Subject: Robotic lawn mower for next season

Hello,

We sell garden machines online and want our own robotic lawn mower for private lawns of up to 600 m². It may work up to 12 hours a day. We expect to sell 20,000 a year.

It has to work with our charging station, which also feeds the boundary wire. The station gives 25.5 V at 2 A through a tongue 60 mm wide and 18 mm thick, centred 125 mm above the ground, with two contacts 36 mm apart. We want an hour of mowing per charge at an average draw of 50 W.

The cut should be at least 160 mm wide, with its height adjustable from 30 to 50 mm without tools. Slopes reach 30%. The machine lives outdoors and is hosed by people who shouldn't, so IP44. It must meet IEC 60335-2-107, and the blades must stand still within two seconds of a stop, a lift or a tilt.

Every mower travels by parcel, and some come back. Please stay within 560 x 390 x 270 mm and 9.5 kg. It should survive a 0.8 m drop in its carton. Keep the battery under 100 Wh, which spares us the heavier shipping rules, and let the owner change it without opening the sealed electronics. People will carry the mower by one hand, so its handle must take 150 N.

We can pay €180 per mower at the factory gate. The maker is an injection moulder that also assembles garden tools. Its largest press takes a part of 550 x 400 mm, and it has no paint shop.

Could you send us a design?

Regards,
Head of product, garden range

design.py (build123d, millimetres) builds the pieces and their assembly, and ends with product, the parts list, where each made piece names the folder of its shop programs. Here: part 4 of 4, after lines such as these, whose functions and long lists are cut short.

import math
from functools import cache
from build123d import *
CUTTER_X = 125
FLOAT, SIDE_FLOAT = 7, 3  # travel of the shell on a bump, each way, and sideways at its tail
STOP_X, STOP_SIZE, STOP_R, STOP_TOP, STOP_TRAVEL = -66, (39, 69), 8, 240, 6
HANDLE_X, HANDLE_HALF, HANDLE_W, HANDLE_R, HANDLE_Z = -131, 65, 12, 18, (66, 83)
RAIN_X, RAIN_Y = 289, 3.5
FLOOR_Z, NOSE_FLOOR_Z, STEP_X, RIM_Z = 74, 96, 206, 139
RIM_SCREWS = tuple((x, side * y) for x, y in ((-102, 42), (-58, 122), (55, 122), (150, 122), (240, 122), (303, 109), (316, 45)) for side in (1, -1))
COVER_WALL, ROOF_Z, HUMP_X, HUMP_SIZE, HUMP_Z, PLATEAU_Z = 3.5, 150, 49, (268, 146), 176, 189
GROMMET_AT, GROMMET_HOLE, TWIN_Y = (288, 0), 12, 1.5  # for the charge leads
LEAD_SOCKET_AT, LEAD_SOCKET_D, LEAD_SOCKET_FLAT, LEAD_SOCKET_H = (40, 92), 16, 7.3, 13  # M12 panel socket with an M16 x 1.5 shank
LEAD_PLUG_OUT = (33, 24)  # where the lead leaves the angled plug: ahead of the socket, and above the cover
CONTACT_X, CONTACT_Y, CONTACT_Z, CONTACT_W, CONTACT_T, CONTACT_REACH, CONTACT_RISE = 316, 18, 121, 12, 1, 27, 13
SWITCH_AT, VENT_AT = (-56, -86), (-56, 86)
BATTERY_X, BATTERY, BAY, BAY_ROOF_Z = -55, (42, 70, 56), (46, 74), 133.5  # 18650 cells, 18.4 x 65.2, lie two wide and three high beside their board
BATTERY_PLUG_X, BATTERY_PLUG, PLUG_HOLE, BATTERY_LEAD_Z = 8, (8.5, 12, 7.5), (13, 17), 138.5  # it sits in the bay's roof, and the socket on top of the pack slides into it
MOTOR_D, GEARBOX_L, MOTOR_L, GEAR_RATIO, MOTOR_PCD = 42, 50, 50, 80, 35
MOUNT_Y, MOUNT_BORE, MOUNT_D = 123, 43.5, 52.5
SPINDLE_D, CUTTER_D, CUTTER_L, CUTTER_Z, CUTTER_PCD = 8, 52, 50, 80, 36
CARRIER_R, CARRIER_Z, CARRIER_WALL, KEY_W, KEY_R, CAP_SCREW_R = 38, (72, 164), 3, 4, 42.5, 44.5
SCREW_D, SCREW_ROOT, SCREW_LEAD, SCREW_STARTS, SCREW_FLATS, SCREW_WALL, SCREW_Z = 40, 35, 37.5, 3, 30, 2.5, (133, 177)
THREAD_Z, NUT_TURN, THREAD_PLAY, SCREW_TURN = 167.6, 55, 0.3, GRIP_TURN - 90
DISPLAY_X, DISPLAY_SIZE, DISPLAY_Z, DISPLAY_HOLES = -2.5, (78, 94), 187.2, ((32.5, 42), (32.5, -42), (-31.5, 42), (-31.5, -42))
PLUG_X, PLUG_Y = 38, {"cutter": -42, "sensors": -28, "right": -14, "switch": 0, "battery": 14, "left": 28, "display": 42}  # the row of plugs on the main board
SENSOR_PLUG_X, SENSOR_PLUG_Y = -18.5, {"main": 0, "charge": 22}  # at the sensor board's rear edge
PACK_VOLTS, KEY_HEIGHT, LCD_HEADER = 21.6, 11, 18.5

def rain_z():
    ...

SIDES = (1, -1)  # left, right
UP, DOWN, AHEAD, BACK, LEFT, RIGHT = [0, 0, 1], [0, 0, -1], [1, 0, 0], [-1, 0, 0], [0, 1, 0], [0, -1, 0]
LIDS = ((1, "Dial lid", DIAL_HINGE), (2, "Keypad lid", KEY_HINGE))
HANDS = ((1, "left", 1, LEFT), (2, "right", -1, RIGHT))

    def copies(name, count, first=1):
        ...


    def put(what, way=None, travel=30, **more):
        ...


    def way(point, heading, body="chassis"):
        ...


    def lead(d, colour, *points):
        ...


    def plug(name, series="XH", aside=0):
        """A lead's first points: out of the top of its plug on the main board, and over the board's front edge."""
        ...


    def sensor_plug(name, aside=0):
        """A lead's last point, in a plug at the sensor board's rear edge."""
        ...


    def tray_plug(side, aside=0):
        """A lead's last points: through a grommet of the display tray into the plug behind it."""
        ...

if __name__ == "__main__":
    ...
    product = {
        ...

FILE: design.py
        # Rails: 21.6 V (18 to 25.2), 10 A peak, from the battery through the 10 A fuse and the main switch; 25.5 V, 2 A, from the station through the charge contacts,
        #   the sensor board and its lead to the charge switch on the main board; 3.3 V, 0.5 A, from a step-down converter on the main board, which either of the two feeds.
        #   The power key or the station starts the converter; the controller holds it on, and lets it go before the pack is flat.
        # Wheel motors, 1.5 A rated and 3 A peak, and cutter motor, 3.4 A rated and 4.8 A peak: each has a three-phase driver on the main board and a lead of three phases
        #   and five Hall wires; the cutter's also carries its thermistor. The drivers brake by shorting the windings; there is no friction brake.
        # Stop button: at rest its magnet holds two Hall switches on the display board shut, so that a press, a lost magnet and a broken wire all mean stop. Through the display lead
        #   one goes to the controller; the other clears the latch that feeds the drivers, which stays off until the controller sets it again after a start from the keys.
        #   Two resistors past the cut-out give the drivers 74 mA at most: enough to keep the windings shorted, too little to mow or travel.
        # Lift: a Hall switch on the sensor board over each caster's stem. Raised by its handle alone, the mower stops as both wheel currents fall to idle, and by its tilt sensor.
        # Bump: a three-axis Hall sensor on the sensor board reads the way in which the shell's magnet has moved.
        # Display lead: 3.3 V, the bus for LCD and keys, the power key, the rain pins and both stop channels. Sensor lead: 3.3 V, two wire pickups, the bus, both lift switches and the charge current.
        # Tilt sensor, buzzer and Wi-Fi module are on the main board. The battery's white lead is its thermistor.
        # The shell has one lead to the chassis, with a loop that lets it rise until a hand reaches the plug. The cover's leads have loops to unplug them with the cover raised.
        "cables": [
            *(lead(4, "black", *plug(hand), way((50, PLUG_Y[hand] * 0.7, 128), (-0.5, -side * 0.3, -0.8)), way((26, side * 9, 110), BACK), way((12, side * (MOUNT_Y - GEARBOX_L - MOTOR_L), 110), out)) for _, hand, side, out in HANDS),
            lead(4, "black", *plug("cutter"), way((69, -24, 153), (0.2, 0.9, -0.4)), way((CUTTER_X - CARRIER_R, 0, 158.5), AHEAD, "height"), way((CUTTER_X - 23.5, 0, 144), DOWN, "height"), way((CUTTER_X - 23.5, 0, CUTTER_Z + CUTTER_L), DOWN, "height")),
            *(lead(d, colour, *plug("battery", "VH", s), way((44, 12 + s, BATTERY_LEAD_Z), BACK), way((-22, s, BATTERY_LEAD_Z), BACK), way((BATTERY_X + BATTERY_PLUG_X + PLUG_HOLE[0] / 2, s, BATTERY_LEAD_Z), BACK))
              for s, d, colour in ((-2, 2.4, "red"), (0, 1.2, "white"), (2, 2.4, "black"))),
            *(lead(2.4, "red", *plug("switch", "VH", s), way((42, s - 4, 135), (-0.9, -0.4, 0)), way((-10 - s, s - 55, 133), (-0.7, -0.7, 0)), *(way((SWITCH_AT[0] - s, SWITCH_AT[1] + s, z), DOWN) for z in (110, FLOOR_Z + 17))) for s in (-1.3, 1.3)),
            lead(4, "grey", *plug("sensors"), way((66, -46, 128), (0.5, -0.8, -0.1)), way((CUTTER_X, -70, 126), AHEAD), way((205, -14, 132), (0.8, 0.6, 0)), sensor_plug("main")),
            lead(4, "grey", *plug("display"), way((72, 54, 130), (0.7, 0.7, -0.2)), way((130, 62, 128), AHEAD), way((146, 78, 126), LEFT), way((130, 94, 124), BACK), way((56, LEAD_SOCKET_AT[1], 124), BACK), way((*LEAD_SOCKET_AT, ROOF_Z - 10), UP)),
            lead(4, "black", way((LEAD_SOCKET_AT[0] + LEAD_PLUG_OUT[0], LEAD_SOCKET_AT[1], ROOF_Z + LEAD_PLUG_OUT[1]), AHEAD), way((136, 97, 157), AHEAD), way((152, 92, 172), UP), way((136, 87, 187), BACK),
                 way((DISPLAY_X + 17, 86, 188), BACK, "shell"), *tray_plug(1)),
            *(lead(2, colour, way((CONTACT_X - 5, side * (CONTACT_Y - CONTACT_W / 2), CONTACT_Z - CONTACT_T / 2), (0, -side, 0)), way((CONTACT_X + 1.5, side * 5, 132), UP), way((CONTACT_X + 1, side * 4, 148), UP), way((302, side * 2, 164), BACK),
                   *(way((GROMMET_AT[0], side * TWIN_Y, z), DOWN) for z in (ROOF_Z + 4, ROOF_Z - 6)), way((279, 3 + side * TWIN_Y, 136), (-0.8, 0.6, 0)), way((220, 46 + side * 1.25, 136), BACK),
                   way((208 - side * 1.25, 34, 135), RIGHT), way((220, SENSOR_PLUG_Y["charge"] - side * 1.25, 134), AHEAD), sensor_plug("charge", -side * 1.25)) for side, colour in ((1, "black"), (-1, "red"))),
            *(lead(2, "blue", way((RAIN_X, side * RAIN_Y, rain_z() - 10), DOWN, "shell"), *(way((x, y + side * 1.2, z), heading, "shell") for x, y, z, heading in (
                (275, -16, 170, (-0.7, -0.7, 0)), (215, -50, 180, (-0.9, -0.3, 0.3)), (CUTTER_X, -66, 190, BACK), (DISPLAY_X + 14, -82, 190, BACK))), *tray_plug(-1, side * TWIN_Y)) for side in SIDES),
        ],
        "order": [
            put("Tub-1"),
            put("Bellows-1", UP, 90),
            {"group": "cutter", "steps": [
                put("Carrier-1"), put(copies("Limiter", 4), DOWN), put("Spindle seal-1", UP, 100), put(["Cutter stator-1", "Cutter rotor-1"], UP, 120), put(copies("Cutter motor screw", 4), DOWN), put("Guide-1", DOWN, 80),
                put("Height nut-1", UP), put(copies("Height nut screw", 3), UP), put("Height screw-1", UP, 50, lead=SCREW_LEAD, at=[CUTTER_X, 0, THREAD_Z]), put("Journal O-ring-1", UP),
            ]},
            put("@cutter", UP, 100), put(copies("Guide screw", 4), UP, 100),
            *(step for k, hand, side, out in HANDS for step in (
                {"group": f"{hand} drive", "steps": [
                    put([f"{name}-{k}" for name in ("Gear case", "Gear output", "Wheel stator", "Wheel rotor")]), put(f"Motor flange-{k}", out, 50),
                    put(copies("Gearbox screw", 4, 4 * k - 3), out), put(f"Shaft seal-{k}", out, 50), put(f"Flange O-ring-{k}", [0, -side, 0], 110),
                ]},
                put(f"@{hand} drive", out, 110), put(copies("Flange screw", 4, 4 * k - 3), out),
                {"group": f"{hand} bush", "steps": [put([f"Caster bearing outer-{2 * k - 1}", f"Caster bearing inner-{2 * k - 1}"]), put(f"Stem bush-{k}", DOWN)]},
                put(f"@{hand} bush", DOWN, 40), put([f"Caster bearing outer-{2 * k}", f"Caster bearing inner-{2 * k}"], UP, 40),
                {"group": f"{hand} fork", "steps": [put(f"Caster fork-{k}"), put(f"Caster stem-{k}", UP), put(f"Lift magnet-{k}", UP), put(f"Caster wheel-{k}", DOWN, 60), put(f"Caster axle-{k}", out, 50), put(f"Axle clip-{k}", BACK, 20)]},
                put(f"@{hand} fork", DOWN, 60), put(f"Stem clip-{k}", path=[[-12, 0, 0], [0, 0, 30]]), put(f"Tower cap-{k}", UP, 40),
            )),
            {"group": "vent", "steps": [put("Vent-1"), put("Vent O-ring-1", UP)]},
            put("@vent", DOWN), put("Main switch-1", DOWN), put("Battery plug-1", DOWN, 90),
            put(["Main board-1", "Sensor board-1"], UP, 60), put(copies("Main board screw", 4) + copies("Sensor board screw", 4), UP, 60),
            put("Rim seal-1", UP, 80),
            {"group": "socket", "steps": [put("Lead socket-1"), put("Socket O-ring-1", DOWN)]},
            {"group": "lid", "steps": [put("Cover-1"), put(["Twin grommet-1", *copies("Post insert", 4)], UP, 50), put("@socket", UP, 50), put("Socket nut-1", DOWN)]},
            put("@lid", UP, 80), put(copies("Rim screw", len(RIM_SCREWS)), UP, 70), put(copies("Charge contact", 2), DOWN, 40), put(copies("Contact screw", 2), DOWN, 50),
            put("Journal clip-1", BACK, 40), put("Detent-1", UP), put("Detent screw-1", UP), put("Height dial-1", UP),
            *(put([f"Shell post-{k}", f"Post plate-{k}"], UP, 80) for k in (1, 2, 3, 4)), put(copies("Post stud", 4), UP, 80),
            put("Handle-1", DOWN, 80), put(copies("Handle screw", 4), DOWN, 80),
            *(step for k, hand, side, out in HANDS for step in (
                {"group": f"{hand} wheel", "steps": [put(f"Drive wheel-{k}"), put(f"Wheel driver-{k}", [0, -side, 0]), put(f"Wheel liner-{k}", [0, -side, 0]), put(copies("Liner screw", 3, 3 * k - 2), [0, -side, 0])]},
                put(f"@{hand} wheel", out, 50), *(put(f"{name}-{k}", out, 50) for name in ("Wheel washer", "Wheel nut", "Hub cap")),
            )),
            put("Disc hub-1", DOWN, 80), put("Set screw-1", AHEAD, 220), put("Spindle screw-1", DOWN, 80),
            {"group": "console", "steps": [
                put("Console-1"), put(["Window-1", *copies("Rain pin", 2)], UP, 50), put("Keypad-1", UP, 50), put("Bump magnet-1", DOWN),
                put(copies("Stop spring", 2), UP), put("Stop button-1", UP, 40),
                {"group": "yoke", "steps": [put("Stop yoke-1"), put("Stop magnet-1", UP)]}, put("@yoke", DOWN, 90), put(copies("Stop screw", 2), DOWN, 90),
                {"group": "display", "steps": [put("Display board-1"), put("Display-1", UP)]}, put("Tray gasket-1", DOWN, 50), put("@display", DOWN, 50),
                {"group": "tray", "steps": [put("Display tray-1"), put(["Grommet-1", "Rain grommet-1"], UP)]}, put("@tray", DOWN, 50), put(copies("Tray screw", 4), DOWN, 50),
            ]},
            {"group": "body", "steps": [
                put("Shell-1"), put("@console", DOWN, 170), put(copies("Console screw", 10), DOWN, 140), put(copies("Post socket", 4), DOWN, 130), put(copies("Socket screw", 8), DOWN, 130),
                put("Bumper-1", DOWN, 130), put(copies("Bumper screw", 7), DOWN, 140), put("Rear trim-1", DOWN, 70), put(copies("Trim screw", 4), DOWN, 100),
                put(copies("Friction washer", 4), UP), put(copies("Hinge pin", 2), LEFT, 160), put(copies("Pin clip", 2), RIGHT, 10),
                *(put(f"{name}-1", UP, 60, turn={"at": [x, 0, z], "axis": LEFT, "angle": -angle}) for _, name, (x, z, angle) in LIDS),
            ]},
            put("Lead plug-1", UP), put("@body", UP, 190),
            put("Blade shield-1", DOWN, 80), put(copies("Shield screw", 3), DOWN, 90),
            {"group": "blade disc", "steps": [put("Cutting disc-1"), put(copies("Blade insert", 3), DOWN), put(copies("Blade washer", 3), DOWN), put(copies("Blade", 3), DOWN), put(copies("Blade screw", 3), DOWN)]},
            put("@blade disc", DOWN, 80), put(copies("Disc screw", 3), DOWN, 80),
            {"group": "pack", "steps": [put("Battery-1"), put(copies("Battery pad", 2), UP)]},
            {"group": "hatch", "steps": [put("Battery cover-1"), put("Battery gasket-1", UP)]},
            put("@pack", DOWN, 140), put("@hatch", DOWN, 80), put(copies("Battery cover screw", 4), DOWN, 90),
        ],
        "show": [
            {"move": {"dial": 192}, "seconds": 1},
            {"move": {name.lower(): -angle for _, name, (_, _, angle) in LIDS}, "seconds": 0.8},
            {"move": {"roll": 550, "disc": -3600}, "seconds": 1.6, "steady": True},
            {"move": {"shell": -FLOAT}, "seconds": 0.2},
            {"move": {"shell": 0, "left swivel": 180, "right swivel": -180, "roll": 350, "disc": -5400}, "seconds": 1.2},
            {"move": {"stop": -STOP_TRAVEL}, "seconds": 0.3},
            {"move": {"stop": 0, "keypad lid": 0}, "seconds": 0.7},
        ],
        "spec": {
            "size": [500, 355, None], "grams": 8600, "volts": PACK_VOLTS, "watts": 50, "run_hours": 1,
            "ip": 44,
            "loads": [{"on": "Handle-1", "newtons": 150, "way": UP, "at": [HANDLE_X + HANDLE_W / 2, 0, HANDLE_Z[0]]}, {"joint": "left wheel", "newton_metres": 7}, {"joint": "dial", "newton_metres": 2}],
        },
    }
